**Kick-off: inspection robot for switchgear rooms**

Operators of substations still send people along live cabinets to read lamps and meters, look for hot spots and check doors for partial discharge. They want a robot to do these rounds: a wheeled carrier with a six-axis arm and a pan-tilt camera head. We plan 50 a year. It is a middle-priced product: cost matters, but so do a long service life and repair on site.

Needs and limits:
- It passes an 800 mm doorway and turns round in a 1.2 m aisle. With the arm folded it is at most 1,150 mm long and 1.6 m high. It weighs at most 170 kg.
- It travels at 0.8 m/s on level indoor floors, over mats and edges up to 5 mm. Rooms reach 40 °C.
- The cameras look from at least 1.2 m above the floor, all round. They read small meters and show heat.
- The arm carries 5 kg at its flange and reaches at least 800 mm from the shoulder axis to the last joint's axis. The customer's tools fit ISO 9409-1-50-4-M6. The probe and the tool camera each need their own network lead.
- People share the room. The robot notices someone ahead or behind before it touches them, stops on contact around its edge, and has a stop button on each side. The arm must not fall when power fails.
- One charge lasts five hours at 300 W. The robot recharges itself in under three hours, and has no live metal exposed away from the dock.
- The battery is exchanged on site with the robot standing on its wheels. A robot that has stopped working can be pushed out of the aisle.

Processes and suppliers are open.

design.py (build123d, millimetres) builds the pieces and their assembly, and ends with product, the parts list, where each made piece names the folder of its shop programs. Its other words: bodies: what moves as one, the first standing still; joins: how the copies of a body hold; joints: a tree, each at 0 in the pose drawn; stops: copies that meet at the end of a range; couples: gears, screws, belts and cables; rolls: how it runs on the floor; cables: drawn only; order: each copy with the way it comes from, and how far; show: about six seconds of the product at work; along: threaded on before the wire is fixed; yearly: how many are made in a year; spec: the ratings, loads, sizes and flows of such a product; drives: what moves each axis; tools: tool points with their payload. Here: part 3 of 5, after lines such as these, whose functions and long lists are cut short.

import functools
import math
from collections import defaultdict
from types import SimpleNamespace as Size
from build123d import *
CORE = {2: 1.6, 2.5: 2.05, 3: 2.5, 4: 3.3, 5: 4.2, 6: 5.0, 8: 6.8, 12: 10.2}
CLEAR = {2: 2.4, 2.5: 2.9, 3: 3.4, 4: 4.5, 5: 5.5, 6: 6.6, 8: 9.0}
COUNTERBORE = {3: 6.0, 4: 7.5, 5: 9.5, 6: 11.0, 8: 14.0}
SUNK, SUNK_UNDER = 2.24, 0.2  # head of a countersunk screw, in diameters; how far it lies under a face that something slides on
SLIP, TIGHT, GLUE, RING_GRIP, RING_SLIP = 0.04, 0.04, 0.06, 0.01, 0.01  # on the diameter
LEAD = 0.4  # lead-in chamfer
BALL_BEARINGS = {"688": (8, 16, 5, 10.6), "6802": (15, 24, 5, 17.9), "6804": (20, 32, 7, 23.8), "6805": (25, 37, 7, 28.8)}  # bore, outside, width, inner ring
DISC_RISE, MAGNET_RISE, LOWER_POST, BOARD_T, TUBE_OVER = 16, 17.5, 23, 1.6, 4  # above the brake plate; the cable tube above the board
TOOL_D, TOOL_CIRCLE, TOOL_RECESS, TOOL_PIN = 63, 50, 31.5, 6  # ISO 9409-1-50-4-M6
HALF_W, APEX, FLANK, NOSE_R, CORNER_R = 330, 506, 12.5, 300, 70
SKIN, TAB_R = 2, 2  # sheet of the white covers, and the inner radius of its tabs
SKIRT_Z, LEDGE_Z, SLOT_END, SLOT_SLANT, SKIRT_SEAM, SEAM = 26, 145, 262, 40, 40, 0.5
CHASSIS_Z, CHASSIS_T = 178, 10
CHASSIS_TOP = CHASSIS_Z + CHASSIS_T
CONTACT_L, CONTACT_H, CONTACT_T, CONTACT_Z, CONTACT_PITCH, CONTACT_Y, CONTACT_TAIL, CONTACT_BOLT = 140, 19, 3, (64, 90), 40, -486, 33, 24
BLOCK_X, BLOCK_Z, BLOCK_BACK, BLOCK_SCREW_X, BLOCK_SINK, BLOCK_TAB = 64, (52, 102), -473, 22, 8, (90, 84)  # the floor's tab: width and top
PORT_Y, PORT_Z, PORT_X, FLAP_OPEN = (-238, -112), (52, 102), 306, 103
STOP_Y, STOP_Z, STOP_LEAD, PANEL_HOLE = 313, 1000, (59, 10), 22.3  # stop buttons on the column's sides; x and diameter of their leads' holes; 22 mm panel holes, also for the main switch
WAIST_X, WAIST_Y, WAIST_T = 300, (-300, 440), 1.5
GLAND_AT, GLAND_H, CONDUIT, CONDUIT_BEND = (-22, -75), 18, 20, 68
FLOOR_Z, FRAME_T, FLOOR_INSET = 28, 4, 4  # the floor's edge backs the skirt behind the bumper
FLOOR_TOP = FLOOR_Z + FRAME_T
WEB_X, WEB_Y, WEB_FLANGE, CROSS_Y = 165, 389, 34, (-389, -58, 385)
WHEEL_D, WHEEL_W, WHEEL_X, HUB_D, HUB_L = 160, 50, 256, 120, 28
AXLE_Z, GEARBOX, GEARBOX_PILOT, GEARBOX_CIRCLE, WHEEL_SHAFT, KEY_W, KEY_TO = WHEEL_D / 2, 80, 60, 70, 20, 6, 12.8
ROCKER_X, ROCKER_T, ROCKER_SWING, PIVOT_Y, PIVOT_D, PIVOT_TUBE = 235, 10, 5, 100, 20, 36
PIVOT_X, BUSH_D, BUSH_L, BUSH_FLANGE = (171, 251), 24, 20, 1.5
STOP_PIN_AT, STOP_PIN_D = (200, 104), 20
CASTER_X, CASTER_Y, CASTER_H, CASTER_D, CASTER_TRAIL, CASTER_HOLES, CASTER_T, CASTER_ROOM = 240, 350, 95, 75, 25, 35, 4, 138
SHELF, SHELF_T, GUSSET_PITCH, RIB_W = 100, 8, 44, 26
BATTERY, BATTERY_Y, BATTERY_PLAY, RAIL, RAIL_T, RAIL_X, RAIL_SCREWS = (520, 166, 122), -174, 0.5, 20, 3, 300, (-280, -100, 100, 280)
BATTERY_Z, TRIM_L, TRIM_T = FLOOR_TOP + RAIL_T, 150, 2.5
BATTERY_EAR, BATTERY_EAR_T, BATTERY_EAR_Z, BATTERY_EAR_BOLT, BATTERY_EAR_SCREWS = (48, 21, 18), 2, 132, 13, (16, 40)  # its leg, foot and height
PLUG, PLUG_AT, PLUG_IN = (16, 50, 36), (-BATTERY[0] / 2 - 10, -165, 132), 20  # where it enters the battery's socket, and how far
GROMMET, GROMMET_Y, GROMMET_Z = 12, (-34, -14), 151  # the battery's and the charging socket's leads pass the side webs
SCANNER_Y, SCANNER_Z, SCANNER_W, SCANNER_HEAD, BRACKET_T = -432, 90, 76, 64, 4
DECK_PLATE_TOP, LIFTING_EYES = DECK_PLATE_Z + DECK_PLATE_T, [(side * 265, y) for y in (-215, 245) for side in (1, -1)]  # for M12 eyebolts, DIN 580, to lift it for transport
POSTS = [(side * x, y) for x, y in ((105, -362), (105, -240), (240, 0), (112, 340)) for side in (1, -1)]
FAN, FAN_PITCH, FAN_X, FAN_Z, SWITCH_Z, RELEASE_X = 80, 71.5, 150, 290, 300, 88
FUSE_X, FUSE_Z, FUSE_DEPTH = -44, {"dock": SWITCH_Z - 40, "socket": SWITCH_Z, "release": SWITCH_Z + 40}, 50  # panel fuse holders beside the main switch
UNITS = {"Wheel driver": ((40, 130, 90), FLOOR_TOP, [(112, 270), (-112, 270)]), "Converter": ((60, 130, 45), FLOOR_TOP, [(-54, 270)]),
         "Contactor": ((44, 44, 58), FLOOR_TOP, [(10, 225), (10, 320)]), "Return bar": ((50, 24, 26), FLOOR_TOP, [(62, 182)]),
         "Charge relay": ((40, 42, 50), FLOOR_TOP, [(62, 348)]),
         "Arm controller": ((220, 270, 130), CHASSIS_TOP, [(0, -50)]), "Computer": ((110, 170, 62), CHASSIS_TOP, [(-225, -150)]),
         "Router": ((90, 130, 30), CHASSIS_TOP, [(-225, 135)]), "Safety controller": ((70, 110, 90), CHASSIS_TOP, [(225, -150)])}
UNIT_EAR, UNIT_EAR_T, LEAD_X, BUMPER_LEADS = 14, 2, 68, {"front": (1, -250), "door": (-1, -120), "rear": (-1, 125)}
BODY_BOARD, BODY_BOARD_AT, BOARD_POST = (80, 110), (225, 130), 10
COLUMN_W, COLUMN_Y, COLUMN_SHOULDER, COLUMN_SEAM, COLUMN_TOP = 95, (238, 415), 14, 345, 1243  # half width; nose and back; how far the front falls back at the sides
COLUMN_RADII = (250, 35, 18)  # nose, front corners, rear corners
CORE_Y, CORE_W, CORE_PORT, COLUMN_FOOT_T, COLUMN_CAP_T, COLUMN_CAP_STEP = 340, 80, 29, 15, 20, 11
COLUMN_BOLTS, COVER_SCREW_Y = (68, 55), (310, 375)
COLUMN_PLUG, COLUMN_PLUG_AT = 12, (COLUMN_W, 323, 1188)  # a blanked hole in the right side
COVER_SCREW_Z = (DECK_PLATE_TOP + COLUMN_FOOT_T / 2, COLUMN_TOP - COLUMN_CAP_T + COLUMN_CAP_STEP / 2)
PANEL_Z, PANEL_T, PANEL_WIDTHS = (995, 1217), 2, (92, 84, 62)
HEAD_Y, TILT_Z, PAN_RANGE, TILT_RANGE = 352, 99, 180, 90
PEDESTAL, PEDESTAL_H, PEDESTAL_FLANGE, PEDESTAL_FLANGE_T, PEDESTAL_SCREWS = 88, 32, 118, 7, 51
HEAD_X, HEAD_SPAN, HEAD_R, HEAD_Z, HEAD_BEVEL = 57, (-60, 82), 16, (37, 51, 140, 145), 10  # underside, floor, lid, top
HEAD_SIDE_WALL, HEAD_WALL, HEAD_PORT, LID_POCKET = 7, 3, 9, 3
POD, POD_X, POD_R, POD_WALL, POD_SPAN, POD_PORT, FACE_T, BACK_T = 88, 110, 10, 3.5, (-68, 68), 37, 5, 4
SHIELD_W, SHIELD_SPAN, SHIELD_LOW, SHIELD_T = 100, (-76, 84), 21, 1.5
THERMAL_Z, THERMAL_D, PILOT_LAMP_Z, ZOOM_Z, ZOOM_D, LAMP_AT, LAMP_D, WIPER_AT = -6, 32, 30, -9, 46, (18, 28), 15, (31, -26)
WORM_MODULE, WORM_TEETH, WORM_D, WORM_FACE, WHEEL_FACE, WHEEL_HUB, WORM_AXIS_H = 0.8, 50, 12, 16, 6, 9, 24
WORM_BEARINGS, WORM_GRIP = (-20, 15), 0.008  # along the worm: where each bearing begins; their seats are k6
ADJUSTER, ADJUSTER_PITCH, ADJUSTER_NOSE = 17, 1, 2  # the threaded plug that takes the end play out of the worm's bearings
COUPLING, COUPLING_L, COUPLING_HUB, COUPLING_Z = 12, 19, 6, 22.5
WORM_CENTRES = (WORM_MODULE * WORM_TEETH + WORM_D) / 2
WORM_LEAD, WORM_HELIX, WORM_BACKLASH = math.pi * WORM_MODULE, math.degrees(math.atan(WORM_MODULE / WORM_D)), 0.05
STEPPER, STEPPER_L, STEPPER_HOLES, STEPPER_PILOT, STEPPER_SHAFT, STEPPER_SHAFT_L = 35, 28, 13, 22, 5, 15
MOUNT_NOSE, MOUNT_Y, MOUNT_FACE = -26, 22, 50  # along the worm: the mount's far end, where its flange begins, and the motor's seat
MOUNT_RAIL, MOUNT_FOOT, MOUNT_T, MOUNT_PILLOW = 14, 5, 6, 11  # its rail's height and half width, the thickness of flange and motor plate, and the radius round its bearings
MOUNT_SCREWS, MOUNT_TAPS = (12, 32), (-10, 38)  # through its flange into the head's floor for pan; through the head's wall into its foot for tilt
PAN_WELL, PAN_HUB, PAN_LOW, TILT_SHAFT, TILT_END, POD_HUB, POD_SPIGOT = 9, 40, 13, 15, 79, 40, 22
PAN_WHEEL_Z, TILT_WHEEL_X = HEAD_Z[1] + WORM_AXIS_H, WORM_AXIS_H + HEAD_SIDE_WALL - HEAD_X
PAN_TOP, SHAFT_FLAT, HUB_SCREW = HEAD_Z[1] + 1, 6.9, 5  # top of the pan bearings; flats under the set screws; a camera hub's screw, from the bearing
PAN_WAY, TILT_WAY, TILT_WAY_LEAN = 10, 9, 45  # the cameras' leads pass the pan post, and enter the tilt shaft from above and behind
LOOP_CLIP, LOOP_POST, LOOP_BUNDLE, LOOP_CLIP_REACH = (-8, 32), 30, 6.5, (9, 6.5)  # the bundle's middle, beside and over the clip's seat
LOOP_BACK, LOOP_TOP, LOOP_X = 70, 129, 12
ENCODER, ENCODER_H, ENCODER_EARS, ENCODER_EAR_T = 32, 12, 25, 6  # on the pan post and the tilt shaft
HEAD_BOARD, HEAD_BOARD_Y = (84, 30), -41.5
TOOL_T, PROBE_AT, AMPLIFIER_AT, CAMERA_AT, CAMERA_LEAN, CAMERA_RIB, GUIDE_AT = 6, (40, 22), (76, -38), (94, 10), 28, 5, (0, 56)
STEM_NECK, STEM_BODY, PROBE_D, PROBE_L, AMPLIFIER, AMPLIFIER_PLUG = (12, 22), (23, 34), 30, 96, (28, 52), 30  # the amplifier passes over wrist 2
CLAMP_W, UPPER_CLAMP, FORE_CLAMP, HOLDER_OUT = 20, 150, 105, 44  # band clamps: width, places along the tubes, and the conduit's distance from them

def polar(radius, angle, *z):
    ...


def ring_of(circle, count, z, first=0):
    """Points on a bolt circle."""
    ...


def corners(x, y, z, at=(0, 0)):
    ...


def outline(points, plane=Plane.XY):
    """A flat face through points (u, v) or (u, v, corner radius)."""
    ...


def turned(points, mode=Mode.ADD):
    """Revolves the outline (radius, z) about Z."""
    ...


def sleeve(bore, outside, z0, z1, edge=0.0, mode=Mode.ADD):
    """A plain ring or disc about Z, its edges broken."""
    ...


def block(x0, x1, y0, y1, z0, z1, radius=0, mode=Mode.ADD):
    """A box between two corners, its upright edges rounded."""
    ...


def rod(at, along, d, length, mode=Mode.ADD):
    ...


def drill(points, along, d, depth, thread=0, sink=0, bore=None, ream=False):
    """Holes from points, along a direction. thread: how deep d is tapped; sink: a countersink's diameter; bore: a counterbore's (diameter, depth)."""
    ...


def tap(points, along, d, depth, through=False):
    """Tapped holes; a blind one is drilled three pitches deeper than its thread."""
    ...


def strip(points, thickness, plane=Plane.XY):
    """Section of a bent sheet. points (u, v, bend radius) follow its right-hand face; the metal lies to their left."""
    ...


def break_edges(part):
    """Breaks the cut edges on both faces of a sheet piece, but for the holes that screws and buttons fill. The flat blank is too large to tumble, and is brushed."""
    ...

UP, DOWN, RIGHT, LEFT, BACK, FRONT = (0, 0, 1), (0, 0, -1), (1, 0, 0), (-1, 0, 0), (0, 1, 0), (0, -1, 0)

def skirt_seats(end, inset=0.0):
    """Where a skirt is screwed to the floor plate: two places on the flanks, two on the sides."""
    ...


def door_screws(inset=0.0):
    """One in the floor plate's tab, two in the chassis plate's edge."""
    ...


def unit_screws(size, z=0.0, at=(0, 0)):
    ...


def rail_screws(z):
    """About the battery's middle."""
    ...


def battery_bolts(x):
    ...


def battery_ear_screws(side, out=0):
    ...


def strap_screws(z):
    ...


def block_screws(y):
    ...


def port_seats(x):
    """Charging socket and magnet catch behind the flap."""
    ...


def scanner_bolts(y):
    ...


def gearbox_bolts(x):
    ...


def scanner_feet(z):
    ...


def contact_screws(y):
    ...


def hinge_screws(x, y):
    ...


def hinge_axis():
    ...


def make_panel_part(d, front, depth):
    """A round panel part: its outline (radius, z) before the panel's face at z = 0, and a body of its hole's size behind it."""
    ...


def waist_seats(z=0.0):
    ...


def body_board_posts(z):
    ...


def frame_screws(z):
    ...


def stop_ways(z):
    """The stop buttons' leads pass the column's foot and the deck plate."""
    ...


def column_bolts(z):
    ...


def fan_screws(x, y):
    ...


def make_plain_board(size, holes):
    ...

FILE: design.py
# ================================================================ column
def column_plan(inset=0.0):
    """Corners (x, y, radius) of the column's section, anticlockwise from its nose."""
    slope, x, (nose, front, rear) = COLUMN_SHOULDER / COLUMN_W, COLUMN_W - inset, [r - inset for r in COLUMN_RADII]
    y, back = COLUMN_Y[0] + inset * math.hypot(1, slope), COLUMN_Y[1] - inset
    return [(0, y, nose), (x, y + x * slope, front), (x, back, rear), (-x, back, rear), (-x, y + x * slope, front)]


def core_ports(z):
    return corners(CORE_PORT, CORE_PORT, z, (0, CORE_Y))


def core_section():
    with BuildSketch() as section:
        with Locations((0, CORE_Y)):
            RectangleRounded(CORE_W, CORE_W, 8)
        a, b = CORE_W / 2 - 3.5, CORE_PORT - 7.5
        quarter = [(a, b, 2), (b, b, 7), (b, a, 2)]
        add(Pos(0, CORE_Y) * outline([(*tuple(Vector(u, v).rotate(Axis.Z, 90 * k))[:2], r) for k in range(4) for u, v, r in quarter]), mode=Mode.SUBTRACT)
        with Locations(*core_ports(0)):
            Circle(CORE[8] / 2, mode=Mode.SUBTRACT)
    return section.sketch


def make_column_core():
    low, high = DECK_PLATE_TOP + COLUMN_FOOT_T, COLUMN_TOP - COLUMN_CAP_T
    with BuildPart() as core:
        extrude(Pos(0, 0, low) * core_section(), high - low)
        tap(core_ports(low), UP, 8, 20)
        tap(core_ports(high), DOWN, 8, 20)
    return core.part

def column_screws(side, z, inset=0.0):
    return [(side * (COLUMN_W - inset), y, z) for y in COVER_SCREW_Y]


def make_column_foot():
    low, top = DECK_PLATE_TOP, DECK_PLATE_TOP + COLUMN_FOOT_T
    with BuildPart() as foot:
        extrude(outline(column_plan(SKIN), Plane.XY.offset(low)), COLUMN_FOOT_T)
        rod((0, CORE_Y, low), UP, 40, COLUMN_FOOT_T, Mode.SUBTRACT)
        drill(core_ports(low), UP, CLEAR[8], COLUMN_FOOT_T, sink=8 * SUNK)
        drill(column_bolts(top), DOWN, CLEAR[8], COLUMN_FOOT_T)
        drill(stop_ways(top), DOWN, STOP_LEAD[1], COLUMN_FOOT_T, sink=STOP_LEAD[1] + 2)
        for side in (1, -1):
            tap(column_screws(side, COVER_SCREW_Z[0], SKIN), (-side, 0, 0), 4, 9)
    return foot.part


def pedestal_screws(z, y=0):
    return corners(PEDESTAL_SCREWS, PEDESTAL_SCREWS, z, (0, y))


def make_column_cap():
    low = COLUMN_TOP - COLUMN_CAP_T
    with BuildPart() as cap:
        extrude(outline(column_plan(), Plane.XY.offset(low + COLUMN_CAP_STEP)), COLUMN_CAP_T - COLUMN_CAP_STEP)
        chamfer(cap.edges().group_by(Axis.Z)[-1], 2)
        extrude(outline(column_plan(SKIN), Plane.XY.offset(low)), COLUMN_CAP_STEP)
        drill([(0, HEAD_Y, COLUMN_TOP)], DOWN, 16, COLUMN_CAP_T)
        drill(core_ports(COLUMN_TOP), DOWN, CLEAR[8], COLUMN_CAP_T, bore=(COUNTERBORE[8], 9))
        tap(pedestal_screws(COLUMN_TOP, HEAD_Y), DOWN, 6, 11)
        for side in (1, -1):
            tap(column_screws(side, COVER_SCREW_Z[1], SKIN), (-side, 0, 0), 4, 9)
    return cap.part


def column_path(end, inset=0.0):
    p, seam = column_plan(inset), COLUMN_SEAM + end * SEAM / 2
    return [(p[4][0], seam), p[4], p[0], p[1], (p[1][0], seam)] if end < 0 else [(p[2][0], seam), p[2], p[3], (p[3][0], seam)]


def make_column_cover(end):
    low = DECK_PLATE_TOP + SEAM
    with BuildPart() as cover:
        extrude(strip(column_path(end), SKIN, Plane.XY.offset(low)), COLUMN_TOP - COLUMN_CAP_T + COLUMN_CAP_STEP - low)
        for z in COVER_SCREW_Z:
            rod((-COLUMN_W - 1, COVER_SCREW_Y[end > 0], z), RIGHT, CLEAR[4], 2 * COLUMN_W + 2, Mode.SUBTRACT)
        if end < 0:
            rod(COLUMN_PLUG_AT, LEFT, COLUMN_PLUG, SKIN, Mode.SUBTRACT)
            rod((-COLUMN_W - 1, STOP_Y, STOP_Z), RIGHT, PANEL_HOLE, 2 * COLUMN_W + 2, Mode.SUBTRACT)
        break_edges(cover.part)
    return cover.part


def make_column_plug():
    """Its hollow shank snaps behind the sheet."""
    r = COLUMN_PLUG / 2
    with BuildPart() as plug:
        turned([(0, 0), (r - 1, 0), (r - 1, -SKIN - 3), (r - 0.4, -SKIN - 3), (r + 0.5, -SKIN - 0.1), (r - 0.1, -SKIN - 0.1), (r - 0.1, 0), (r + 2, 0), (r + 2, 2, 1.5), (0, 2)])
    return plug.part


def panel_shield():
    """The dark panel's outline (x, z), seen from the front."""
    (low, high), (top, waist, foot) = PANEL_Z, PANEL_WIDTHS
    half = [(foot, low, 22), (waist, low + 70, 250), (top, high, 2)]
    return outline(half + [(-x, z, r) for x, z, r in half[::-1]], Plane.XZ)


def make_column_panel():
    with BuildPart() as patch:
        extrude(outline(column_plan(), Plane.XY.offset(PANEL_Z[0] - 5)), PANEL_Z[1] - PANEL_Z[0] + 10)
        extrude(panel_shield(), COLUMN_SEAM, dir=BACK, mode=Mode.INTERSECT)
    with BuildPart() as panel:
        add(Solid.thicken(Shell([face for face in patch.faces() if face.normal_at().Y < -0.1]), PANEL_T))
    return panel.part


# ================================================================ head
def square(half, radius):
    return outline([(x, y, radius) for x, y, _ in corners(half, half, 0)])


def make_pedestal():
    with BuildPart() as pedestal:
        extrude(square(PEDESTAL_FLANGE / 2, 8), PEDESTAL_FLANGE_T)
        extrude(square(PEDESTAL / 2, 10), PEDESTAL_H)
        chamfer(pedestal.edges().group_by(Axis.Z)[-1], 1)
        for d, z in ((20, 0), (PAN_HUB + 6, PAN_WELL), (PAN_HUB + 10, PEDESTAL_H - 5)):
            sleeve(0, d, z, PEDESTAL_H, mode=Mode.SUBTRACT)
        drill(pedestal_screws(PEDESTAL_FLANGE_T), DOWN, CLEAR[6], PEDESTAL_FLANGE_T)
    return pedestal.part


def make_pan_post():
    """It is pressed into the pedestal alone; the head's bearings slide on after it."""
    c, seat, journal, neck, top, flat = 0.3, 10.03, (20 - RING_SLIP) / 2, TILT_SHAFT / 2, PAN_WHEEL_Z + WHEEL_FACE / 2, pan_screw_way(0)[2]
    with BuildPart() as post:
        turned([(PAN_WAY / 2, 0), (seat - c, 0), (seat, 1), (seat, PAN_WELL), (11.6, PAN_WELL), (11.6, PAN_LOW), (journal, PAN_LOW), (journal, PAN_TOP - 1), (journal - c, PAN_TOP - 0.2),
                (neck, PAN_TOP - 0.2), (neck, top - c), (neck - c, top), (PAN_WAY / 2, top)])
        block(-TILT_SHAFT, -SHAFT_FLAT, -TILT_SHAFT, TILT_SHAFT, flat - 3, flat + 3, mode=Mode.SUBTRACT)
    return post.part


def pan_hub_screws(z):
    return ring_of(62, 4, z, 45)


def make_pan_hub():
    (_, outside, width, _), r, under = BALL_BEARINGS["6804"], PAN_HUB / 2, HEAD_Z[0]
    seat, fit = (outside - RING_GRIP) / 2, r - 1.5 * SLIP
    with BuildPart() as hub:
        turned([(seat + LEAD, PAN_LOW), (r - LEAD, PAN_LOW), (r, PAN_LOW + 1), (r, PEDESTAL_H + 1), (38, PEDESTAL_H + 1), (38, under), (fit, under), (fit, PAN_TOP - 1), (fit - LEAD, PAN_TOP),
                (seat + LEAD, PAN_TOP), (seat, PAN_TOP - LEAD), (seat, PAN_TOP - width), (seat - 2, PAN_TOP - width), (seat - 2, PAN_LOW + width), (seat, PAN_LOW + width), (seat, PAN_LOW + LEAD)])
        drill(pan_hub_screws(PEDESTAL_H + 1), UP, CLEAR[3], under - PEDESTAL_H - 1, sink=3 * SUNK)
    return hub.part


def head_plan():
    return outline([(s * HEAD_X, HEAD_SPAN[k], HEAD_R) for s, k in ((-1, 0), (1, 0), (1, 1), (-1, 1))])


def head_ports(z):
    return [(s * (HEAD_X - HEAD_PORT), y, z) for s in (1, -1) for y in (HEAD_SPAN[0] + HEAD_PORT, HEAD_SPAN[1] - HEAD_PORT)]


def pan_mount_screws(z):
    return [(WORM_CENTRES + s * MOUNT_SCREWS[0], MOUNT_SCREWS[1], z) for s in (1, -1)]


def tilt_mount_screws(x):
    return [(x, y, TILT_Z + WORM_CENTRES) for y in MOUNT_TAPS]


def loop_post(z):
    return (LOOP_CLIP[0] - LOOP_CLIP_REACH[0], LOOP_CLIP[1], z)


def head_board_posts(z, y=HEAD_BOARD_Y):
    return [(s * (HEAD_BOARD[0] / 2 - 4), y + 6, z) for s in (1, -1)]


def pan_encoder_screws(z):
    return [(0, s * ENCODER_EARS, z) for s in (1, -1)]


def tilt_encoder_screws():
    return [(HEAD_X, s * ENCODER_EARS, TILT_Z) for s in (1, -1)]


def pan_screw_way(x):
    """On the line of the pan wheel's set screw; the hole that lets the key through is plugged."""
    return (x, 0, PAN_WHEEL_Z - (WHEEL_FACE + WHEEL_HUB) / 2)


def make_head_floor():
    under, floor, *_ = HEAD_Z
    with BuildPart() as plate:
        extrude(Pos(0, 0, under) * head_plan(), floor - under)
        chamfer(plate.edges().group_by(Axis.Z)[0], HEAD_BEVEL)
        sleeve(0, PAN_HUB, under, floor, mode=Mode.SUBTRACT)
        drill(head_ports(under), UP, CLEAR[4], floor - under, bore=(COUNTERBORE[4], 9))
        tap([*pan_mount_screws(floor), *head_board_posts(floor), loop_post(floor)], DOWN, 3, 7)
        tap(pan_hub_screws(under), UP, 3, 7)
        drill(pan_encoder_screws(under), UP, CLEAR[3], floor - under, bore=(COUNTERBORE[3], 9))
    return plate.part


def head_section():
    x, (y0, y1), boss = HEAD_X - HEAD_SIDE_WALL, (HEAD_SPAN[0] + HEAD_WALL, HEAD_SPAN[1] - HEAD_WALL), HEAD_X - HEAD_PORT - 4
    half = [(boss, y0, 1.5), (boss, y0 + 11, 4), (x, y0 + 11, 1.5), (x, y1 - 11, 1.5), (boss, y1 - 11, 4), (boss, y1, 1.5)]
    with BuildSketch() as section:
        add(head_plan())
        add(outline(half + [(-u, v, r) for u, v, r in half[::-1]]), mode=Mode.SUBTRACT)
        with Locations(*head_ports(0)):
            Circle(CORE[4] / 2, mode=Mode.SUBTRACT)
    return section.sketch


def make_head_body():
    (_, floor, lid, _), (_, outside, width, _) = HEAD_Z, BALL_BEARINGS["6802"]
    with BuildPart() as body:
        extrude(Pos(0, 0, floor) * head_section(), lid - floor)
        for s in (1, -1):
            rod((s * HEAD_X, 0, TILT_Z), (-s, 0, 0), outside - RING_GRIP, width, Mode.SUBTRACT)
            drill([(s * (HEAD_X - width), 0, TILT_Z)], (-s, 0, 0), outside - 3, HEAD_SIDE_WALL - width)
        drill(tilt_encoder_screws(), LEFT, CLEAR[3], HEAD_SIDE_WALL, sink=3 * SUNK)
        drill(tilt_mount_screws(-HEAD_X), RIGHT, CLEAR[4], HEAD_SIDE_WALL, bore=(COUNTERBORE[5], 2.5))
        tap([pan_screw_way(-HEAD_X)], RIGHT, 6, HEAD_SIDE_WALL, through=True)
        tap(head_ports(floor), UP, 4, 12)
        tap(head_ports(lid), DOWN, 4, 12)
    return body.part


def lid_pocket():
    """Room for the tilt motor and its mount"""
    wall, (left, right), front, back = HEAD_SIDE_WALL - HEAD_X - 1, (TILT_WHEEL_X + s * (STEPPER + 1) / 2 for s in (-1, 1)), MOUNT_Y - 1.5, HEAD_SPAN[1] - HEAD_WALL
    return outline([(x, y, 2.1) for x, y in ((wall, front), (right, front), (right, back), (left, back), (left, MOUNT_FACE + 1.5), (wall, MOUNT_FACE + 1.5))])


def make_head_lid():
    *_, lid, top = HEAD_Z
    with BuildPart() as plate:
        extrude(Pos(0, 0, lid) * head_plan(), top - lid)
        chamfer(plate.edges().group_by(Axis.Z)[-1], 2)
        extrude(Pos(0, 0, lid) * lid_pocket(), LID_POCKET, mode=Mode.SUBTRACT)
        drill(head_ports(top), DOWN, CLEAR[4], top - lid, sink=4 * SUNK)
    return plate.part


def make_worm_wheel():
    """Its teeth lie across z = 0, with a gap on +x; the hub is below."""
    m, pressure = WORM_MODULE, math.radians(20)
    pitch, involute = m * WORM_TEETH / 2, lambda a: math.tan(a) - a
    base, radii = pitch * math.cos(pressure), [pitch + k * m for k in (-1.25, -0.5, 0.25, 1)]
    half = [math.degrees((math.pi * m - 2 * WORM_BACKLASH) / 4 / pitch + involute(pressure) - involute(math.acos(base / r))) for r in radii]
    twist, step, edges = math.degrees(WHEEL_FACE * math.tan(math.radians(WORM_HELIX)) / pitch), 360 / WORM_TEETH, []
    for k in range(WORM_TEETH):
        middle = (k + 0.5) * step - twist / 2
        rise, fall = ([polar(r, middle + way * h, -WHEEL_FACE / 2) for r, h in zip(radii, half)] for way in (-1, 1))
        edges += [Edge.make_spline(rise), Edge.make_line(rise[-1], fall[-1]), Edge.make_spline(fall[::-1]), Edge.make_line(fall[0], polar(radii[0], middle + step - half[0], -WHEEL_FACE / 2))]
    teeth = Solid.extrude_linear_with_rotation(Face(Wire(edges)), (0, 0, 0), (0, 0, WHEEL_FACE), twist)
    bore, low, face = (TILT_SHAFT + SLIP / 2) / 2, -WHEEL_HUB - WHEEL_FACE / 2, WHEEL_FACE / 2
    with BuildPart() as wheel:
        turned([(bore + 0.3, low), (11.6, low), (11.6, -face), (radii[-1], -face), (radii[-1], face), (bore + 0.3, face), (bore, face - 0.3), (bore, low + 0.3)])
        sleeve(30, 50, -face, face, mode=Mode.SUBTRACT)
        add(teeth - Solid.make_cylinder(14, 2 * WHEEL_FACE, Plane.XY.offset(-WHEEL_FACE)))
        drill([(-11.6, 0, low + WHEEL_HUB / 2)], RIGHT, 4, 11.6 - bore + 0.5, thread=11.6 - bore + 0.5)
    return wheel.part


def make_worm():
    """Right-handed, one start, with a thread on +x at z = 0. Both ends are chamfered to below the root, so the thread runs out in height and leaves no fin."""
    (far, near), (bore, _, ring, _), m, tan = WORM_BEARINGS, BALL_BEARINGS["688"], WORM_MODULE, math.tan(math.radians(20))
    tip, root, end, journal, c = WORM_D / 2 + m, WORM_D / 2 - 1.25 * m, WORM_FACE / 2, (bore + WORM_GRIP) / 2, 0.3
    width = lambda r: WORM_LEAD / 4 + (r - WORM_D / 2) * tan
    gap = outline([(root, -width(root)), (tip + 0.2, -width(tip + 0.2)), (tip + 0.2, width(tip + 0.2)), (root, width(root))], Plane.XZ)
    turn = Solid.sweep(gap.face(), Wire([Edge.make_helix(WORM_LEAD, WORM_LEAD, WORM_D / 2)]), is_frenet=True)
    stub, top, neck = STEPPER_SHAFT / 2, COUPLING_Z + COUPLING_HUB - 0.3, root - 0.2
    full = end - (tip - neck)
    with BuildPart() as worm:
        turned([(0, far), (journal - c, far), (journal, far + c), (journal, far + ring), (neck, far + ring), (neck, -end), (tip, -full), (tip, full),
                (neck, end), (neck, near), (journal, near), (journal, near + ring - c), (journal - c, near + ring), (stub, near + ring), (stub, top - c), (stub - c, top), (0, top)])
        for k in range(-5, 4):
            add(Pos(0, 0, (k + 0.5) * WORM_LEAD) * turn, mode=Mode.SUBTRACT)
    return worm.part


def mount_section():
    r = MOUNT_PILLOW
    return outline([(MOUNT_FOOT, -WORM_AXIS_H), (r, -7, 8), (r, r, r - 1), (-r, r, r - 1), (-r, -7, 8), (-MOUNT_FOOT, -WORM_AXIS_H)])


def mount_plate():
    half = STEPPER / 2
    return outline([(half, -WORM_AXIS_H, 1), (half, half, 3), (-half, half, 3), (-half, -WORM_AXIS_H, 1)])


def mount_waists():
    """The gaps for the worm wheel and for the coupling: from, to, and the height left under each."""
    far, near = WORM_BEARINGS
    return [(far + BALL_BEARINGS["688"][2], near, MOUNT_RAIL), (MOUNT_Y, MOUNT_FACE - MOUNT_T, MOUNT_T)]


def mount_relief():
    """The rail is cut back where it is lowered past the pan wheel."""
    z0, z1, _ = mount_waists()[0]
    return outline([(MOUNT_FOOT, z0, 8.1), (STEPPER, z0), (STEPPER, z1), (MOUNT_FOOT, z1, 8.1)], Plane.XZ)


def adjuster_lock(y):
    return (0, y, MOUNT_NOSE + 2.8)


def make_motor_mount():
    """It lies on its foot at -y and carries both bearings of the worm, on z; a lip and the adjuster take the thrust."""
    (far, near), (_, outside, width, _) = WORM_BEARINGS, BALL_BEARINGS["688"]
    with BuildPart() as mount:
        extrude(Pos(0, 0, MOUNT_NOSE) * mount_section(), MOUNT_Y - MOUNT_NOSE)
        extrude(Pos(0, 0, MOUNT_Y) * mount_plate(), MOUNT_FACE - MOUNT_Y)
        for z0, z1, left in mount_waists():
            block(-STEPPER, STEPPER, left - WORM_AXIS_H, STEPPER, z0, z1, mode=Mode.SUBTRACT)
        extrude(mount_relief(), WORM_AXIS_H, dir=FRONT, mode=Mode.SUBTRACT)
        for d, z0, z1 in ((ADJUSTER, MOUNT_NOSE, far - 0.5), (outside + RING_SLIP, MOUNT_NOSE, near + width), (STEPPER_PILOT + SLIP, MOUNT_FACE - MOUNT_T, MOUNT_FACE)):
            sleeve(0, d, z0, z1, mode=Mode.SUBTRACT)
        drill([(0, 0, MOUNT_FACE - MOUNT_T)], DOWN, outside - 2.5, MOUNT_FACE - MOUNT_T - near - width)
        drill(corners(STEPPER_HOLES, STEPPER_HOLES, MOUNT_FACE), DOWN, CLEAR[3], MOUNT_T)
        drill([(s * MOUNT_SCREWS[0], -WORM_AXIS_H, MOUNT_SCREWS[1]) for s in (1, -1)], BACK, CLEAR[3], MOUNT_T)
        tap([(0, -WORM_AXIS_H, MOUNT_TAPS[0])], BACK, 4, 8)
        tap([(0, -WORM_AXIS_H, MOUNT_TAPS[1])], BACK, 4, MOUNT_T, through=True)
        tap([adjuster_lock(MOUNT_PILLOW)], FRONT, 3, MOUNT_PILLOW - outside / 2, through=True)
    return mount.part


def make_worm_adjuster():
    """A pin spanner runs it up to the far bearing's outer ring."""
    far, outside, r, c = WORM_BEARINGS[0], BALL_BEARINGS["688"][1], ADJUSTER / 2, 0.6
    with BuildPart() as plug:
        turned([(0, MOUNT_NOSE), (r, MOUNT_NOSE), (r, far - ADJUSTER_NOSE), (r - c - 0.1, far - ADJUSTER_NOSE + c), (r - c - 0.1, far), (outside / 2 - 1.25, far),
                (outside / 2 - 1.25, far - 1), (0, far - 1)])
        drill(ring_of(9, 2, MOUNT_NOSE), UP, 2.5, far - 1 - MOUNT_NOSE)
    return plug.part


def make_coupling():
    """Oldham type, with two clamping hubs."""
    with BuildPart() as coupling:
        for z in (0, COUPLING_L - COUPLING_HUB):
            sleeve(STEPPER_SHAFT, COUPLING, z, z + COUPLING_HUB, 0.3)
        sleeve(STEPPER_SHAFT + 0.6, COUPLING - 0.6, COUPLING_HUB, COUPLING_L - COUPLING_HUB)
    return coupling.part


def make_stepper():
    """NEMA 14; the face lies at z = 0, the body above."""
    with BuildPart() as motor:
        extrude(square(STEPPER / 2, 4), STEPPER_L)
        sleeve(0, STEPPER_PILOT, -2, 0)
        sleeve(0, STEPPER_SHAFT + 0.1, -2, STEPPER_L - 2, mode=Mode.SUBTRACT)
        sleeve(0, 20.4, 8, STEPPER_L - 8, mode=Mode.SUBTRACT)
        drill(corners(STEPPER_HOLES, STEPPER_HOLES, 0), UP, 3, 4.5)
    return motor.part


def make_stepper_rotor():
    with BuildPart() as rotor:
        sleeve(0, STEPPER_SHAFT, -STEPPER_SHAFT_L, STEPPER_L - 2.1, 0.3)
        sleeve(0, 20, 8.1, STEPPER_L - 8.1)
    return rotor.part


def make_loop_clip():
    """A P-clip, its screw's seat at z = 0; the leads run along y."""
    (x, z), t, half = LOOP_CLIP_REACH, 1.2, 4
    with BuildPart() as clip:
        block(-half, x, -half, half, 0, 2 * t)
        rod((x, -half, z), BACK, LOOP_BUNDLE + 3 * t, 2 * half)
        rod((x, -half, z), BACK, LOOP_BUNDLE, 2 * half, Mode.SUBTRACT)
        drill([(0, 0, 0)], UP, CLEAR[3], 2 * t)
    return clip.part


def make_encoder():
    """A hollow-shaft encoder; it stands on two ears at z = 0."""
    with BuildPart() as case:
        sleeve(0, ENCODER, 1.5, ENCODER_H - 1.5)
        block(-4, 4, -ENCODER_EARS - 4, ENCODER_EARS + 4, 0, ENCODER_EAR_T, 3)
        sleeve(0, PAN_HUB + 2, 0, 1.5, mode=Mode.SUBTRACT)
        sleeve(0, 23.2, 0, ENCODER_H, mode=Mode.SUBTRACT)
        sleeve(0, 28.2, 3.9, 8.1, mode=Mode.SUBTRACT)
        drill(pan_encoder_screws(0), UP, 3, ENCODER_EAR_T)
    return case.part


def make_encoder_hub():
    """The four jaws of its plastic collet spring on the shaft as it is pushed in by hand."""
    low, root, grip, slide = PAN_TOP - HEAD_Z[1], 4, (TILT_SHAFT - TIGHT) / 2, (TILT_SHAFT + SLIP) / 2
    with BuildPart() as hub:
        turned([(slide + 0.3, low), (11.2, low), (11.5, low + 0.3), (11.5, ENCODER_H - 0.3), (11.2, ENCODER_H), (9.8, ENCODER_H), (9.8, root), (9, root), (9, ENCODER_H),
                (grip + 0.3, ENCODER_H), (grip, ENCODER_H - 0.3), (grip, ENCODER_H - 4), (slide, ENCODER_H - 5), (slide, low + 0.3)])
        for angle in (45, 135):
            add(Rot(0, 0, angle) * Solid.make_box(19, 1, ENCODER_H, Plane((-9.5, -0.5, root))), mode=Mode.SUBTRACT)
        sleeve(20, 28, 4, 8)
    return hub.part


def tilt_flats():
    """Along the tilt shaft: the set screws of the worm wheel and of both cameras."""
    return [TILT_WHEEL_X - (WHEEL_FACE + WHEEL_HUB) / 2, HEAD_X + HUB_SCREW, -HEAD_X - HUB_SCREW]


def tilt_way():
    """On the tilt axis, looking out through the hole for the leads."""
    return Plane(Pos(LOOP_X, 0, 0) * Rot(-TILT_WAY_LEAN, 0, 0))


def make_tilt_shaft():
    with BuildPart() as shaft:
        rod((-TILT_END, 0, 0), RIGHT, TILT_SHAFT, 2 * TILT_END)
        rod((-TILT_END, 0, 0), RIGHT, TILT_SHAFT - 5, 2 * TILT_END, Mode.SUBTRACT)
        for x in tilt_flats():
            block(x - 3, x + 3, -TILT_SHAFT, TILT_SHAFT, SHAFT_FLAT, TILT_SHAFT, mode=Mode.SUBTRACT)
        drill([tilt_way().offset(TILT_SHAFT / 2).origin], -tilt_way().z_dir, TILT_WAY, 5.5)
    return shaft.part


def pod_hub_screws(z):
    return ring_of((POD_HUB + POD_SPIGOT) / 2 + 0.5, 3, z, 60)


def make_pod_hub():
    """z runs outward from the tilt bearing."""
    bore, wall, end = (TILT_SHAFT + SLIP) / 2, POD_X - POD / 2 - HEAD_X, TILT_END - HEAD_X
    with BuildPart() as hub:
        turned([(bore + 0.3, 0), (8.7, 0), (8.7, 1), (POD_HUB / 2, 1), (POD_HUB / 2, wall), (POD_SPIGOT / 2 - 0.05, wall), (POD_SPIGOT / 2 - 0.05, end - LEAD),
                (POD_SPIGOT / 2 - 0.05 - LEAD, end), (bore, end), (bore, 0.3)])
        drill(pod_hub_screws(1), UP, CLEAR[3], wall - 1, sink=3 * SUNK)
        drill([(POD_HUB / 2, 0, HUB_SCREW)], LEFT, 4, POD_HUB / 2 - bore + 0.5, thread=POD_HUB / 2 - bore + 0.5)
    return hub.part


def make_head_board():
    return make_plain_board(HEAD_BOARD, head_board_posts(BOARD_T, 0))


# A camera's pieces lie about its own middle on the tilt axis, looking along -y
def pod_ports(y):
    return [(x, y, z) for x, z, _ in corners(POD_PORT, POD_PORT, 0)]


def pod_section():
    a, b = POD / 2 - POD_WALL, POD_PORT - 3.5
    quarter = [(a, b, 1), (b, b, 3), (b, a, 1)]
    with BuildSketch() as section:
        add(square(POD / 2, POD_R))
        add(outline([(*tuple(Vector(u, v).rotate(Axis.Z, 90 * k))[:2], r) for k in range(4) for u, v, r in quarter]), mode=Mode.SUBTRACT)
        with Locations(*corners(POD_PORT, POD_PORT, 0)):
            Circle(CORE[3] / 2, mode=Mode.SUBTRACT)
    return section.sketch


def pod_hub_frame(side):
    return Plane((side * (HEAD_X - POD_X), 0, 0), x_dir=UP, z_dir=(side, 0, 0))


def pod_screws(z):
    """Two on top hold the sunshield, two underneath the camera."""
    return [(0, y, z) for y in ((-30, 50) if z > 0 else (-30, 10))]


def make_pod_tube(side):
    hub, wall = pod_hub_frame(side), POD_X - POD / 2 - HEAD_X
    with BuildPart() as tube:
        extrude(Plane.XZ.offset(-POD_SPAN[1]) * pod_section(), POD_SPAN[1] - POD_SPAN[0])
        drill([(-side * POD / 2, 0, 0)], hub.z_dir, POD_SPIGOT, POD_WALL)
        tap([hub.from_local_coords(p) for p in pod_hub_screws(wall)], hub.z_dir, 3, POD_WALL, through=True)
        tap(pod_screws(POD / 2), DOWN, 3, POD_WALL, through=True)
        drill(pod_screws(-POD / 2), UP, CLEAR[3], POD_WALL)
        tap(pod_ports(POD_SPAN[0]), BACK, 3, 9)
        tap(pod_ports(POD_SPAN[1]), FRONT, 3, 9)
    return tube.part


def make_pod_plate(outer, thickness, openings=()):
    """An end plate whose outer face lies at y = outer; openings: (x, z, diameter)."""
    inward = (0, -math.copysign(1, outer), 0)
    with BuildPart() as plate:
        extrude(Plane.XZ.offset(-outer) * square(POD / 2 - 1, POD_R - 1), thickness, dir=inward)
        for x, z, d in openings:
            rod((x, outer, z), inward, d, thickness, Mode.SUBTRACT)
        drill(pod_ports(outer), inward, CLEAR[3], thickness, sink=3 * SUNK)
    return plate.part


def make_thermal_face():
    return make_pod_plate(POD_SPAN[0] - FACE_T, FACE_T, [(0, THERMAL_Z, THERMAL_D + 0.2), (0, PILOT_LAMP_Z, 8.2)])


def make_zoom_face():
    return make_pod_plate(POD_SPAN[0] - FACE_T, FACE_T, [(0, ZOOM_Z, ZOOM_D + 2.2), (*WIPER_AT, 6.2)] + [(s * LAMP_AT[0], LAMP_AT[1], LAMP_D - 2.8) for s in (1, -1)])


def make_pod_back():
    return make_pod_plate(POD_SPAN[1] + BACK_T, BACK_T)


def make_sunshield():
    x, top = SHIELD_W / 2, POD / 2 + SHIELD_T
    with BuildPart() as shield:
        extrude(strip([(x, SHIELD_LOW), (x, top, 13.5), (-x, top, 13.5), (-x, SHIELD_LOW)], SHIELD_T, Plane.XZ.offset(-SHIELD_SPAN[1])), SHIELD_SPAN[1] - SHIELD_SPAN[0])
        for at in pod_screws(POD / 2):
            rod(at, UP, CLEAR[3], SHIELD_T, Mode.SUBTRACT)
    return shield.part


def make_bezel():
    """z runs outward from the camera's face."""
    r = ZOOM_D / 2
    with BuildPart() as bezel:
        turned([(r - 2.5, -FACE_T), (r + 1, -FACE_T), (r + 1, 0), (r + 2.5, 0), (r + 2.5, 0.6), (r + 2.1, 1), (r - 0.9, 1), (r - 0.9, -1), (r - 2.5, -1)])
    return bezel.part


def make_window(d, z0, z1):
    with BuildPart() as window:
        sleeve(0, d, z0, z1, 0.3)
    return window.part


def make_lamp(d):
    return make_panel_part(d - 3, [(d / 2, 0), (d / 2, 1), (d / 2 - 1.5, 1.5), (0, 1.5)], 12)


def make_camera(z, width, length, lens):
    """A camera module that stands on the tube's floor, its lens at height z."""
    floor, front = POD_WALL - POD / 2, POD_SPAN[0] + 2
    with BuildPart() as camera:
        block(-width / 2, width / 2, front + 18, front + length, floor, z + width / 2, 3)
        rod((0, front, z), BACK, lens, 18)
        drill(pod_screws(floor), UP, 3, 7)
    return camera.part


def make_wiper_motor():
    with BuildPart() as motor:
        sleeve(0, 12, -FACE_T - 30, -FACE_T)
        sleeve(0, 6, -FACE_T, 1)
        sleeve(0, 3.05, -10, 1, mode=Mode.SUBTRACT)
    return motor.part


def make_wiper_arm():
    with BuildPart() as arm:
        sleeve(0, 3, -10, 3)
        sleeve(0, 9, 1.8, 5, 0.5)
        block(-2.5, 2.5, 0, 58, 2.2, 4.2, 1)
        block(-0.6, 0.6, 13, 47, 1, 2.2)  # the blade lies on the glass
    return arm.part


# ================================================================ tool
def camera_screws(z):
    return [(CAMERA_AT[0], CAMERA_AT[1] + s * 9, z) for s in (1, -1)]


def make_tool_plate():
    with BuildPart() as plate:
        extrude(outline([(-34, -34, 22), (48, -34, 10), (58, -56, 10), (94, -56, 12), (106, -6, 10), (106, 26, 8), (50, 42, 20), (14, 68, 8), (-14, 68, 8), (-34, 26, 20)]), TOOL_T)
        sleeve(0, 22, 0, TOOL_T, mode=Mode.SUBTRACT)
        drill(ring_of(TOOL_CIRCLE, 4, TOOL_T, 45), DOWN, CLEAR[6], TOOL_T)
        drill([(TOOL_CIRCLE / 2, 0, TOOL_T)], DOWN, TOOL_PIN, TOOL_T, ream=True)
        drill([(*AMPLIFIER_AT, TOOL_T)], DOWN, 16.2, TOOL_T)
        drill(camera_screws(TOOL_T) + [(*GUIDE_AT, TOOL_T)], DOWN, CLEAR[4], TOOL_T)
        drill([(*PROBE_AT, TOOL_T)], DOWN, CLEAR[5], TOOL_T)
    return plate.part


def make_probe_stem():
    (neck, neck_l), (body, body_l) = STEM_NECK, STEM_BODY
    top = neck_l + body_l
    with BuildPart() as stem:
        turned([(0, 0), (neck / 2, 0), (neck / 2, neck_l - 3), (body / 2, neck_l), (body / 2, top - 0.5), (body / 2 - 0.5, top), (0, top)])
        tap([(0, 0, 0)], UP, 5, 11)
        tap([(0, 0, top)], DOWN, 8, 14)
    return stem.part


def make_probe():
    return make_panel_part(8, [(PROBE_D / 2, 0), (PROBE_D / 2, 20), (PROBE_D / 2 - 1, 22), (PROBE_D / 2 - 1, PROBE_L, 2), (0, PROBE_L)], 12)


def make_amplifier():
    """It hangs under the plate, with its plug on the side; z runs downward."""
    r, length = AMPLIFIER[0] / 2, AMPLIFIER[1]
    return make_panel_part(16, [(r, 0), (r, 14), (r - 1.5, 14), (r - 1.5, 17), (r, 17), (r, length - 14), (r - 5, length - 8), (r - 5, length), (0, length)], TOOL_T + 14)


def make_wrist_camera():
    """The camera leans outward on its own foot, which hangs under the plate; its cheeks have cooling ribs."""
    leaning = Pos(22, 0, -14) * Rot(0, CAMERA_LEAN, 0)
    with BuildPart() as case:
        Box(26, 30, 52)
        with Locations(*[(0, side * 15, CAMERA_RIB * k) for side in (1, -1) for k in range(-3, 4)]):
            Box(26, 2, CAMERA_RIB / 2, mode=Mode.SUBTRACT)
        sleeve(0, 20, 25, 37)
    with BuildPart() as camera:
        block(-9, 12, -15, 15, -14, 0, 2)
        add(leaning * case.part)
        block(-30, 12.5, -30, 30, 0, 40, mode=Mode.SUBTRACT)
        drill([(0, s * 9, 0) for s in (1, -1)], DOWN, 4, 9)
    return camera.part


def make_conduit_holder(play):
    """Its foot lies at z = 0; the conduit runs along x. Without play it grips the corrugations."""
    with BuildPart() as holder:
        block(-12, 12, -9, 9, 0, 12)
        rod((-12, 0, 24), RIGHT, CONDUIT + 10, 24)
        rod((-12, 0, 24), RIGHT, CONDUIT + play, 24, Mode.SUBTRACT)
        drill([(0, 0, 0)], UP, 4, 9)
    return holder.part


def make_band_clamp(tube):
    """A steel band about z, with its lock between +x and +y and a saddle for the conduit holder on +x."""
    r, seat = tube / 2, tube / 2 + HOLDER_OUT - 24
    with BuildPart() as clamp:
        block(r - 4, seat, -16, 16, -CLAMP_W, CLAMP_W, 2)
        block(r + 2, seat - 3, -20, 20, -CLAMP_W + 3, CLAMP_W - 3, mode=Mode.SUBTRACT)
        sleeve(0, tube + 2, -CLAMP_W / 2, CLAMP_W / 2)
        add(Rot(0, 0, 48) * Solid.make_cylinder(4.5, 34, Plane((r + 4, -17, 0), z_dir=BACK)))
        sleeve(0, tube, -CLAMP_W, CLAMP_W, mode=Mode.SUBTRACT)
        rod((seat, 0, 0), RIGHT, 4, 8)
    return clamp.part


def make_io_socket():
    return make_panel_part(8, [(5.5, 0), (5.5, 3), (4.5, 3), (4.5, 10), (0, 10)], 8)


# ================================================================ putting it together
PLACES, BODIES, JOINS, JOINTS, COUPLES, DRIVES, STOPS, CABLES, WHEELS = defaultdict(list), {"chassis": []}, [], [], [], [], [], [], []
SCREW_NAMES = {"ISO4762": "Cap screw", "ISO7380": "Button screw", "ISO10642": "Countersunk screw", "ISO4026": "Set screw"}


def xyz(vector):
    return [round(v, 4) + 0.0 for v in Vector(vector)]


def facing(point, way, x=None):
    """A place at a point, with its z along a direction."""
    return Plane(point, x_dir=x, z_dir=way).location

class Build:
    """A run of assembly steps. Points and directions are given in its frame; copies go to its body."""

    def __init__(self, body="chassis", frame=Location(), steps=None):
        self.body, self.frame, self.steps = body, frame, [] if steps is None else steps

    def on(self, body=None, frame=None):
        return Build(body or self.body, frame or self.frame, self.steps)

    def aside(self, body=None, frame=None):
        return Build(body or self.body, frame or self.frame)

    def point(self, at):
        return xyz(Plane(self.frame).from_local_coords(Vector(at)))

    def way(self, direction):
        return xyz(Plane(self.frame).from_local_coords(Vector(direction)) - self.frame.position)

    def copy(self, piece, at=Location(), body=None, **joins):
        PLACES[piece].append(self.frame * at)
        name = f"{piece}-{len(PLACES[piece])}"
        BODIES.setdefault(body or self.body, []).append(name)
        JOINS.extend([name, other, kind] for kind, others in joins.items() for other in (others if isinstance(others, list) else [others]))
        return name

    def step(self, names, way=None, travel=0, **more):
        moves = {"path": [self.way(move) for move in way]} if isinstance(way, list) else {"from": self.way(way), "travel": travel} if way else {}
        self.steps.append({"put": names, **moves, **more})

    def put(self, piece, way=None, travel=0, at=Location(), **joins):
        self.step([name := self.copy(piece, at, **joins)], way, travel)
        return name

    def many(self, piece, points, way, travel, **joins):
        self.step(names := [self.copy(piece, facing(p, way), **joins) for p in points], way, travel)
        return names

    def screws(self, standard, d, length, points, along, travel=0):
        return self.many(f"{SCREW_NAMES[standard]} M{d}x{length}", points, -Vector(along), travel or length + 2)

    def bearing(self, number, at, way, travel, inner, outer):
        """inner, outer: the body of each ring, and the copy that it is pressed on or in."""
        rings = [self.copy(f"Bearing {number} {ring} ring", at, body, press=seat or []) for ring, (body, seat) in (("inner", inner), ("outer", outer))]
        self.step(rings, way, travel)
        return rings

    def mount(self, name, group, way=None, travel=0, **more):
        self.steps.append({"group": name, "steps": group.steps})
        self.step([f"@{name}"], way, travel, **more)

    def hinge(self, name, moves, at=(0, 0, 0), axis=UP, **more):
        JOINTS.append({"name": name, "type": "hinge", "on": self.body, "moves": moves, "at": self.point(at), "axis": self.way(axis), **more})

    def via(self, *points):
        """Corners of a cable's way."""
        return [(self.body, Vector(self.point(p))) for p in points]


def cable(d, colour, way, radii={}):
    """Lays a cable along corners. Where the runs are long enough, a bend has four diameters' radius, or the one listed for its corner."""
    runs = [after - before for (_, before), (_, after) in zip(way, way[1:])]
    wanted = [0] + [radii.get(k, 4 * d) * math.tan(math.radians(a.get_angle(b)) / 2) for k, (a, b) in enumerate(zip(runs, runs[1:]), 1)] + [0]
    share = [min(1, run.length / (a + b + 1e-9)) for run, a, b in zip(runs, wanted, wanted[1:])]
    stations = [(*way[0], runs[0])]
    for k, (body, corner) in enumerate(way[1:-1], 1):
        reach = wanted[k] * min(share[k - 1], share[k])
        stations += [(body, corner - runs[k - 1].normalized() * reach, runs[k - 1]), (body, corner + runs[k].normalized() * reach, runs[k])]
    stations.append((*way[-1], runs[-1]))
    kept = [s for s, after in zip(stations, stations[1:]) if (s[1] - after[1]).length > 0.3] + stations[-1:]
    CABLES.append({"d": d, "finish": f"{colour} rubber", "through": [[body, xyz(at), xyz(run.normalized())] for body, at, run in kept]})


robot = Build()


# ---------------------------------------------------------------- chassis
def build_frame():
    floor = robot.put("Floor plate")
    cross = [robot.put("Cross web", UP, 90, Pos(0, y, 0), weld=floor) for y in CROSS_Y]
    webs = {}
    for side, name in ((1, "Right"), (-1, "Left")):
        rib = robot.put("Web rib", UP, 160, Pos(0, GUSSET_PITCH / 2 - CASTER_Y, 0) * Rot(0, 0, 90 - 90 * side), weld=floor)
        sheet = robot.aside()
        webs[side] = sheet.put(f"{name} side web", weld=[floor, rib, *cross])
        sheet.many("Clinch nut M6", [p for p in frame_screws(CHASSIS_Z - FRAME_T) if p[0] * side > 0], DOWN, 160, press=webs[side])
        if side < 0:
            sheet.many("Clinch nut M5", battery_bolts(-WEB_X), RIGHT, 40, press=webs[side])
        robot.mount(f"side web {side}", sheet, UP, 160)
    robot.put("Cross shaft", RIGHT, 600, Pos(0, PIVOT_Y, AXLE_Z), weld=list(webs.values()))  # welded on the webs' inner faces: the bushes run on the outer ones
    for side, web in webs.items():
        bracket = robot.aside()
        shelf = bracket.put("Caster shelf", at=Pos(side * CASTER_X, -CASTER_Y, CASTER_H))
        for y in (GUSSET_PITCH / 2, -GUSSET_PITCH / 2):
            bracket.put("Gusset", UP, 40, Pos(0, y - CASTER_Y, 0) * Rot(0, 0, 90 - 90 * side), weld=[shelf, web])
        robot.mount(f"caster bracket {side}", bracket, UP, 100)
    return floor, webs


def build_caster(on, name, x, y):
    at, axle = Pos(x, y, 0), (x, y + CASTER_TRAIL, CASTER_D / 2)
    parts = [on.copy("Caster plate", at), on.copy("Caster fork", at, f"{name} fork"), on.copy("Caster wheels", facing(axle, RIGHT), f"{name} wheels")]
    on.step(parts, DOWN, 110)
    on.screws("ISO4762", 8, 12, corners(CASTER_HOLES, CASTER_HOLES, CASTER_H - CASTER_T, (x, y)), UP, 100)
    on.hinge(f"{name} swivel", f"{name} fork", (x, y, CASTER_H), holds_by="load")
    on.on(f"{name} fork").hinge(f"{name} roll", f"{name} wheels", axle, RIGHT)
    WHEELS.append([f"{name} roll", parts[2]])


def build_rocker(side, name, web):
    body, wheel, out, inward = f"{name} rocker", f"{name} wheel", (side, 0, 0), (-side, 0, 0)
    across = lambda x, y=0, z=AXLE_Z, way=out: facing((side * x, y, z), way, DOWN)
    rocker = Build(body)
    arm = rocker.put("Rocker arm", at=Pos(side * (ROCKER_X + ROCKER_T / 2), 0, 0))
    tube = rocker.put("Pivot tube", inward, 30, across(PIVOT_X[0], PIVOT_Y), weld=arm)
    pin = rocker.put("Stop pin", inward, 20, across(WEB_X - 3, *STOP_PIN_AT), weld=arm)
    rocker.put("Caster shelf", DOWN, 70, Pos(side * CASTER_X, CASTER_Y, CASTER_H), weld=arm)
    rocker.put("Pivot bush", inward, 25, across(PIVOT_X[0], PIVOT_Y), press=tube)
    rocker.put("Pivot bush", out, 25, across(PIVOT_X[1], PIVOT_Y, way=inward), press=tube)
    motor = [rocker.copy("Gearmotor", across(ROCKER_X)), rocker.copy("Gearmotor shaft", across(ROCKER_X), wheel)]
    rocker.step(motor, inward, 60)
    rocker.screws("ISO4762", 6, 20, gearbox_bolts(side * (ROCKER_X + ROCKER_T)), inward)
    robot.mount(body, rocker, out, 330)
    end = PIVOT_X[1] + BUSH_FLANGE + 0.3
    robot.put("Pivot washer", out, 90, across(end, PIVOT_Y))
    robot.screws("ISO4762", 8, 16, [(side * (end + 3), PIVOT_Y, AXLE_Z)], inward, 100)
    rim = Build(wheel)
    hub = rim.put("Wheel hub", at=across(WHEEL_X))
    tyre = rim.put("Tyre", inward, 55, across(WHEEL_X), glue=hub)
    robot.mount(wheel, rim, out, 90)
    robot.on(wheel).put("Wheel washer", out, 60, across(WHEEL_X + HUB_L))
    robot.on(wheel).screws("ISO4762", 6, 16, [(side * (WHEEL_X + HUB_L + 3), 0, AXLE_Z)], inward, 70)
    robot.put("Skirt strap", DOWN, 40, Rot(0, 0, 90 - 90 * side))
    robot.screws("ISO10642", 4, 12, [p for p in strap_screws(FLOOR_Z - FRAME_T) if p[0] * side > 0], UP)
    robot.hinge(body, body, (side * ROCKER_X, PIVOT_Y, AXLE_Z), RIGHT, range=[-ROCKER_SWING, ROCKER_SWING], holds_by="load")
    STOPS.extend({"joint": body, "at": way * ROCKER_SWING, "between": [pin, web]} for way in (1, -1))
    rocker.hinge(wheel, wheel, (side * WHEEL_X, 0, AXLE_Z), RIGHT)
    DRIVES.append({"joint": wheel, "by": motor, "rated": 22, "peak": 60, "speed": 720, "brake": True})
    WHEELS.append([wheel, tyre])
    build_caster(robot.on(body), f"{name} rear caster", side * CASTER_X, CASTER_Y)
    build_caster(robot, f"{name} front caster", side * CASTER_X, -CASTER_Y)


def build_units(level):
    for name, (size, z, places) in UNITS.items():
        for at in places if z == level else ():
            robot.put(name, UP, 230, Pos(*at, z))
            robot.screws("ISO4762", 4, 6 if z == FLOOR_TOP else 10, unit_screws(size, z + UNIT_EAR_T, at), DOWN, 230)


def build_scanner(end):
    half = robot.on(frame=Rot(0, 0, 90 + 90 * end))
    unit = half.aside()
    unit.put("Scanner bracket")
    unit.put("Laser scanner", UP, 20, Pos(0, SCANNER_Y, 0))
    unit.screws("ISO4762", 4, 10, scanner_feet(SCANNER_Z - BRACKET_T), UP, 50)
    half.mount(f"scanner {end}", unit, UP, 140)
    half.screws("ISO4762", 4, 8, scanner_bolts(CROSS_Y[0] + FRAME_T), FRONT)


def build_battery_bay(webs):
    for turn in (0, 180):
        rail = robot.on(frame=Pos(0, BATTERY_Y, 0) * Rot(0, 0, turn))
        robot.put("Battery rail", LEFT, 2 * HALF_W, rail.frame)
        rail.screws("ISO10642", 3, 8, rail_screws(BATTERY_Z - SUNK_UNDER), DOWN, 160)
    for side, web in webs.items():
        x = side * (WEB_X + FRAME_T / 2)
        robot.put("Edge trim", [(0, 0, -10), (side * 20, 0, 0), (0, 0, 50)], at=Pos(x, BATTERY_Y, BATTERY_Z + BATTERY[2] + BATTERY_PLAY + TRIM_T), clamp=web)
        for y in GROMMET_Y:
            robot.put("Grommet", (side, 0, 0), 20, facing((x, y, GROMMET_Z), (side, 0, 0)), snap=web)


def build_battery():
    """For a change: three screws of the door, the plug, and two screws of the ears."""
    pack = robot.aside()
    battery = pack.put("Battery")
    for side in (1, -1):
        pack.put("Battery ear", (0, side, 0), 10, Pos(-WEB_X - FRAME_T, BATTERY_Y + side * BATTERY[1] / 2, BATTERY_EAR_Z) * Rot(90 - 90 * side, 0, 0))
        pack.screws("ISO7380", 5, 10, battery_ear_screws(side, BATTERY_EAR_T), (0, -side, 0))
    robot.mount("battery", pack, LEFT, HALF_W + BATTERY[0] / 2 + 20)
    robot.screws("ISO7380", 5, 10, battery_bolts(-WEB_X - FRAME_T - BATTERY_EAR_T), RIGHT, 180)
    robot.put("Battery plug", [(0, PLUG_IN + 2, 0), (-80, 0, 0)], at=Pos(PLUG_AT), snap=battery)
    door = robot.aside()
    sheet = door.put("Battery door")
    door.put("Side light", LEFT, 10, Pos(-HALF_W - 1, 0, 0), glue=sheet)
    door.put("Door bumper", LEFT, 10, glue=sheet)
    robot.mount("battery door", door, LEFT, 40)
    robot.screws("ISO7380", 4, 10, door_screws(), RIGHT)


def build_supply():
    contacts = robot.aside()
    contacts.put("Contact block")
    for z, side in zip(CONTACT_Z, (-1, 1)):  # each lug is bolted metal to metal on its strip's tail, well clear of the frame
        pole, x = contacts.aside(frame=Pos(0, CONTACT_Y, z) * Rot(0, 90 - 90 * side, 0)), CONTACT_L / 2
        pole.put("Contact strip")
        pole.put("Ring lug", RIGHT, 10, facing((x, CONTACT_BOLT, 0), RIGHT, BACK))
        pole.screws("ISO7380", 5, 10, [(x + 1, CONTACT_BOLT, 0)], LEFT)
        pole.many("Nut M5", [(x - CONTACT_T, CONTACT_BOLT, 0)], LEFT, 10)
        contacts.mount(f"contact {side}", pole, [(side * 10, 0, 0), (0, -50, 0)])
    contacts.many("Contact screw", contact_screws(CONTACT_Y - CONTACT_T + SUNK_UNDER), FRONT, 14)
    robot.mount("charging contacts", contacts, FRONT, 60)
    robot.screws("ISO4762", 3, 10, block_screws(CONTACT_Y + BLOCK_SINK), BACK, 40)
    socket, catch = port_seats(PORT_X)
    robot.many("Charging socket", [socket], RIGHT, 50)
    robot.many("Panel nut M20", [Vector(socket) - (FRAME_T, 0, 0)], LEFT, 25)
    return robot.many("Flap catch", [catch], RIGHT, 35)[0]


def build_skirt(end, catch):
    name, way, half = "Front" if end < 0 else "Rear", (0, end, 0), Rot(0, 0, 90 + 90 * end)
    unit = robot.aside()
    skirt = unit.put(f"{name} skirt")
    unit.put("Slot ledge", UP, 40, half, weld=skirt)
    inset = unit.put(f"{name} inset", [(0, -15 * end, 0), (0, 0, -130)], at=half, glue=skirt)
    unit.put("Nose light", way, 15, half, glue=inset)
    if end < 0:
        unit.put("Side light", RIGHT, 10, Pos(HALF_W + 1, 0, 0), glue=skirt)
        swung = Pos(hinge_axis()) * Rot(0, 0, -FLAP_OPEN) * Pos(-hinge_axis())
        door = unit.on("flap", swung)
        unit.step(leaves := [unit.copy("Fixed hinge leaf"), door.copy("Moving hinge leaf")], [(-1, 0, 0), (0, 30, 0), (40, 0, 0)])
        unit.screws("ISO7380", 3, 5, hinge_screws(HALF_W, PORT_Y[0] - 9), LEFT)
        flap = door.put("Port flap", [(0, 10, 0), (10, 0, 0)])
        door.screws("ISO7380", 3, 5, hinge_screws(HALF_W, PORT_Y[0] + 17), LEFT)
        robot.hinge("flap", "flap", hinge_axis() + (0, 0, sum(PORT_Z) / 2), range=[0, FLAP_OPEN], holds_by=leaves)
        STOPS.append({"joint": "flap", "at": FLAP_OPEN, "between": [flap, catch]})
    robot.mount(f"{name.lower()} skirt", unit, way, 600)
    for seat in skirt_seats(end):
        robot.screws("ISO7380", 4, 10, [seat.origin], -seat.z_dir)
    robot.put(f"{name} bumper", way, 600, glue=skirt)


def build_upper_body():
    plate = robot.aside()
    plate.put("Chassis plate")
    plate.step([plate.copy("Post", Pos(*at, CHASSIS_TOP)) for at in POSTS], UP, 20)
    plate.screws("ISO4762", 8, 25, [(*at, CHASSIS_Z) for at in POSTS], UP)
    robot.mount("chassis plate", plate, UP, 30)
    robot.screws("ISO4762", 6, 20, frame_screws(CHASSIS_TOP), DOWN, 240)
    build_units(CHASSIS_TOP)
    robot.many(f"Standoff M3x{BOARD_POST}", body_board_posts(CHASSIS_TOP), UP, 230)
    robot.put("Body board", UP, 220, Pos(*BODY_BOARD_AT, CHASSIS_TOP + BOARD_POST))
    robot.screws("ISO4762", 3, 6, body_board_posts(CHASSIS_TOP + BOARD_POST + BOARD_T), DOWN, 220)
    waist, back = robot.aside(), WAIST_Y[1]
    waist.put("Waist")
    for x in (FAN_X, -FAN_X):
        waist.put("Fan", [(0, -10, 0), (0, 0, 160)], at=facing((x, back - WAIST_T, FAN_Z), FRONT, RIGHT))
        waist.screws("ISO7380", 4, 10, fan_screws(x, back), FRONT)
    for piece, x, z in [("Main switch", 0, SWITCH_Z), ("Release button", RELEASE_X, SWITCH_Z)] + [("Fuse holder", FUSE_X, z) for z in FUSE_Z.values()]:
        waist.many(piece, [(x, back, z)], BACK, 55)
        waist.many("Panel nut M22", [(x, back - WAIST_T, z)], FRONT, 55)
    robot.mount("waist", waist, UP, 230)
    robot.screws("ISO4762", 4, 10, [seat.offset(-16).origin for seat in waist_seats(CHASSIS_TOP + WAIST_T)], DOWN, 230)
    robot.put("Deck plate", UP, 20)
    robot.screws("ISO10642", 8, 30, [(*at, DECK_PLATE_TOP) for at in POSTS], DOWN)
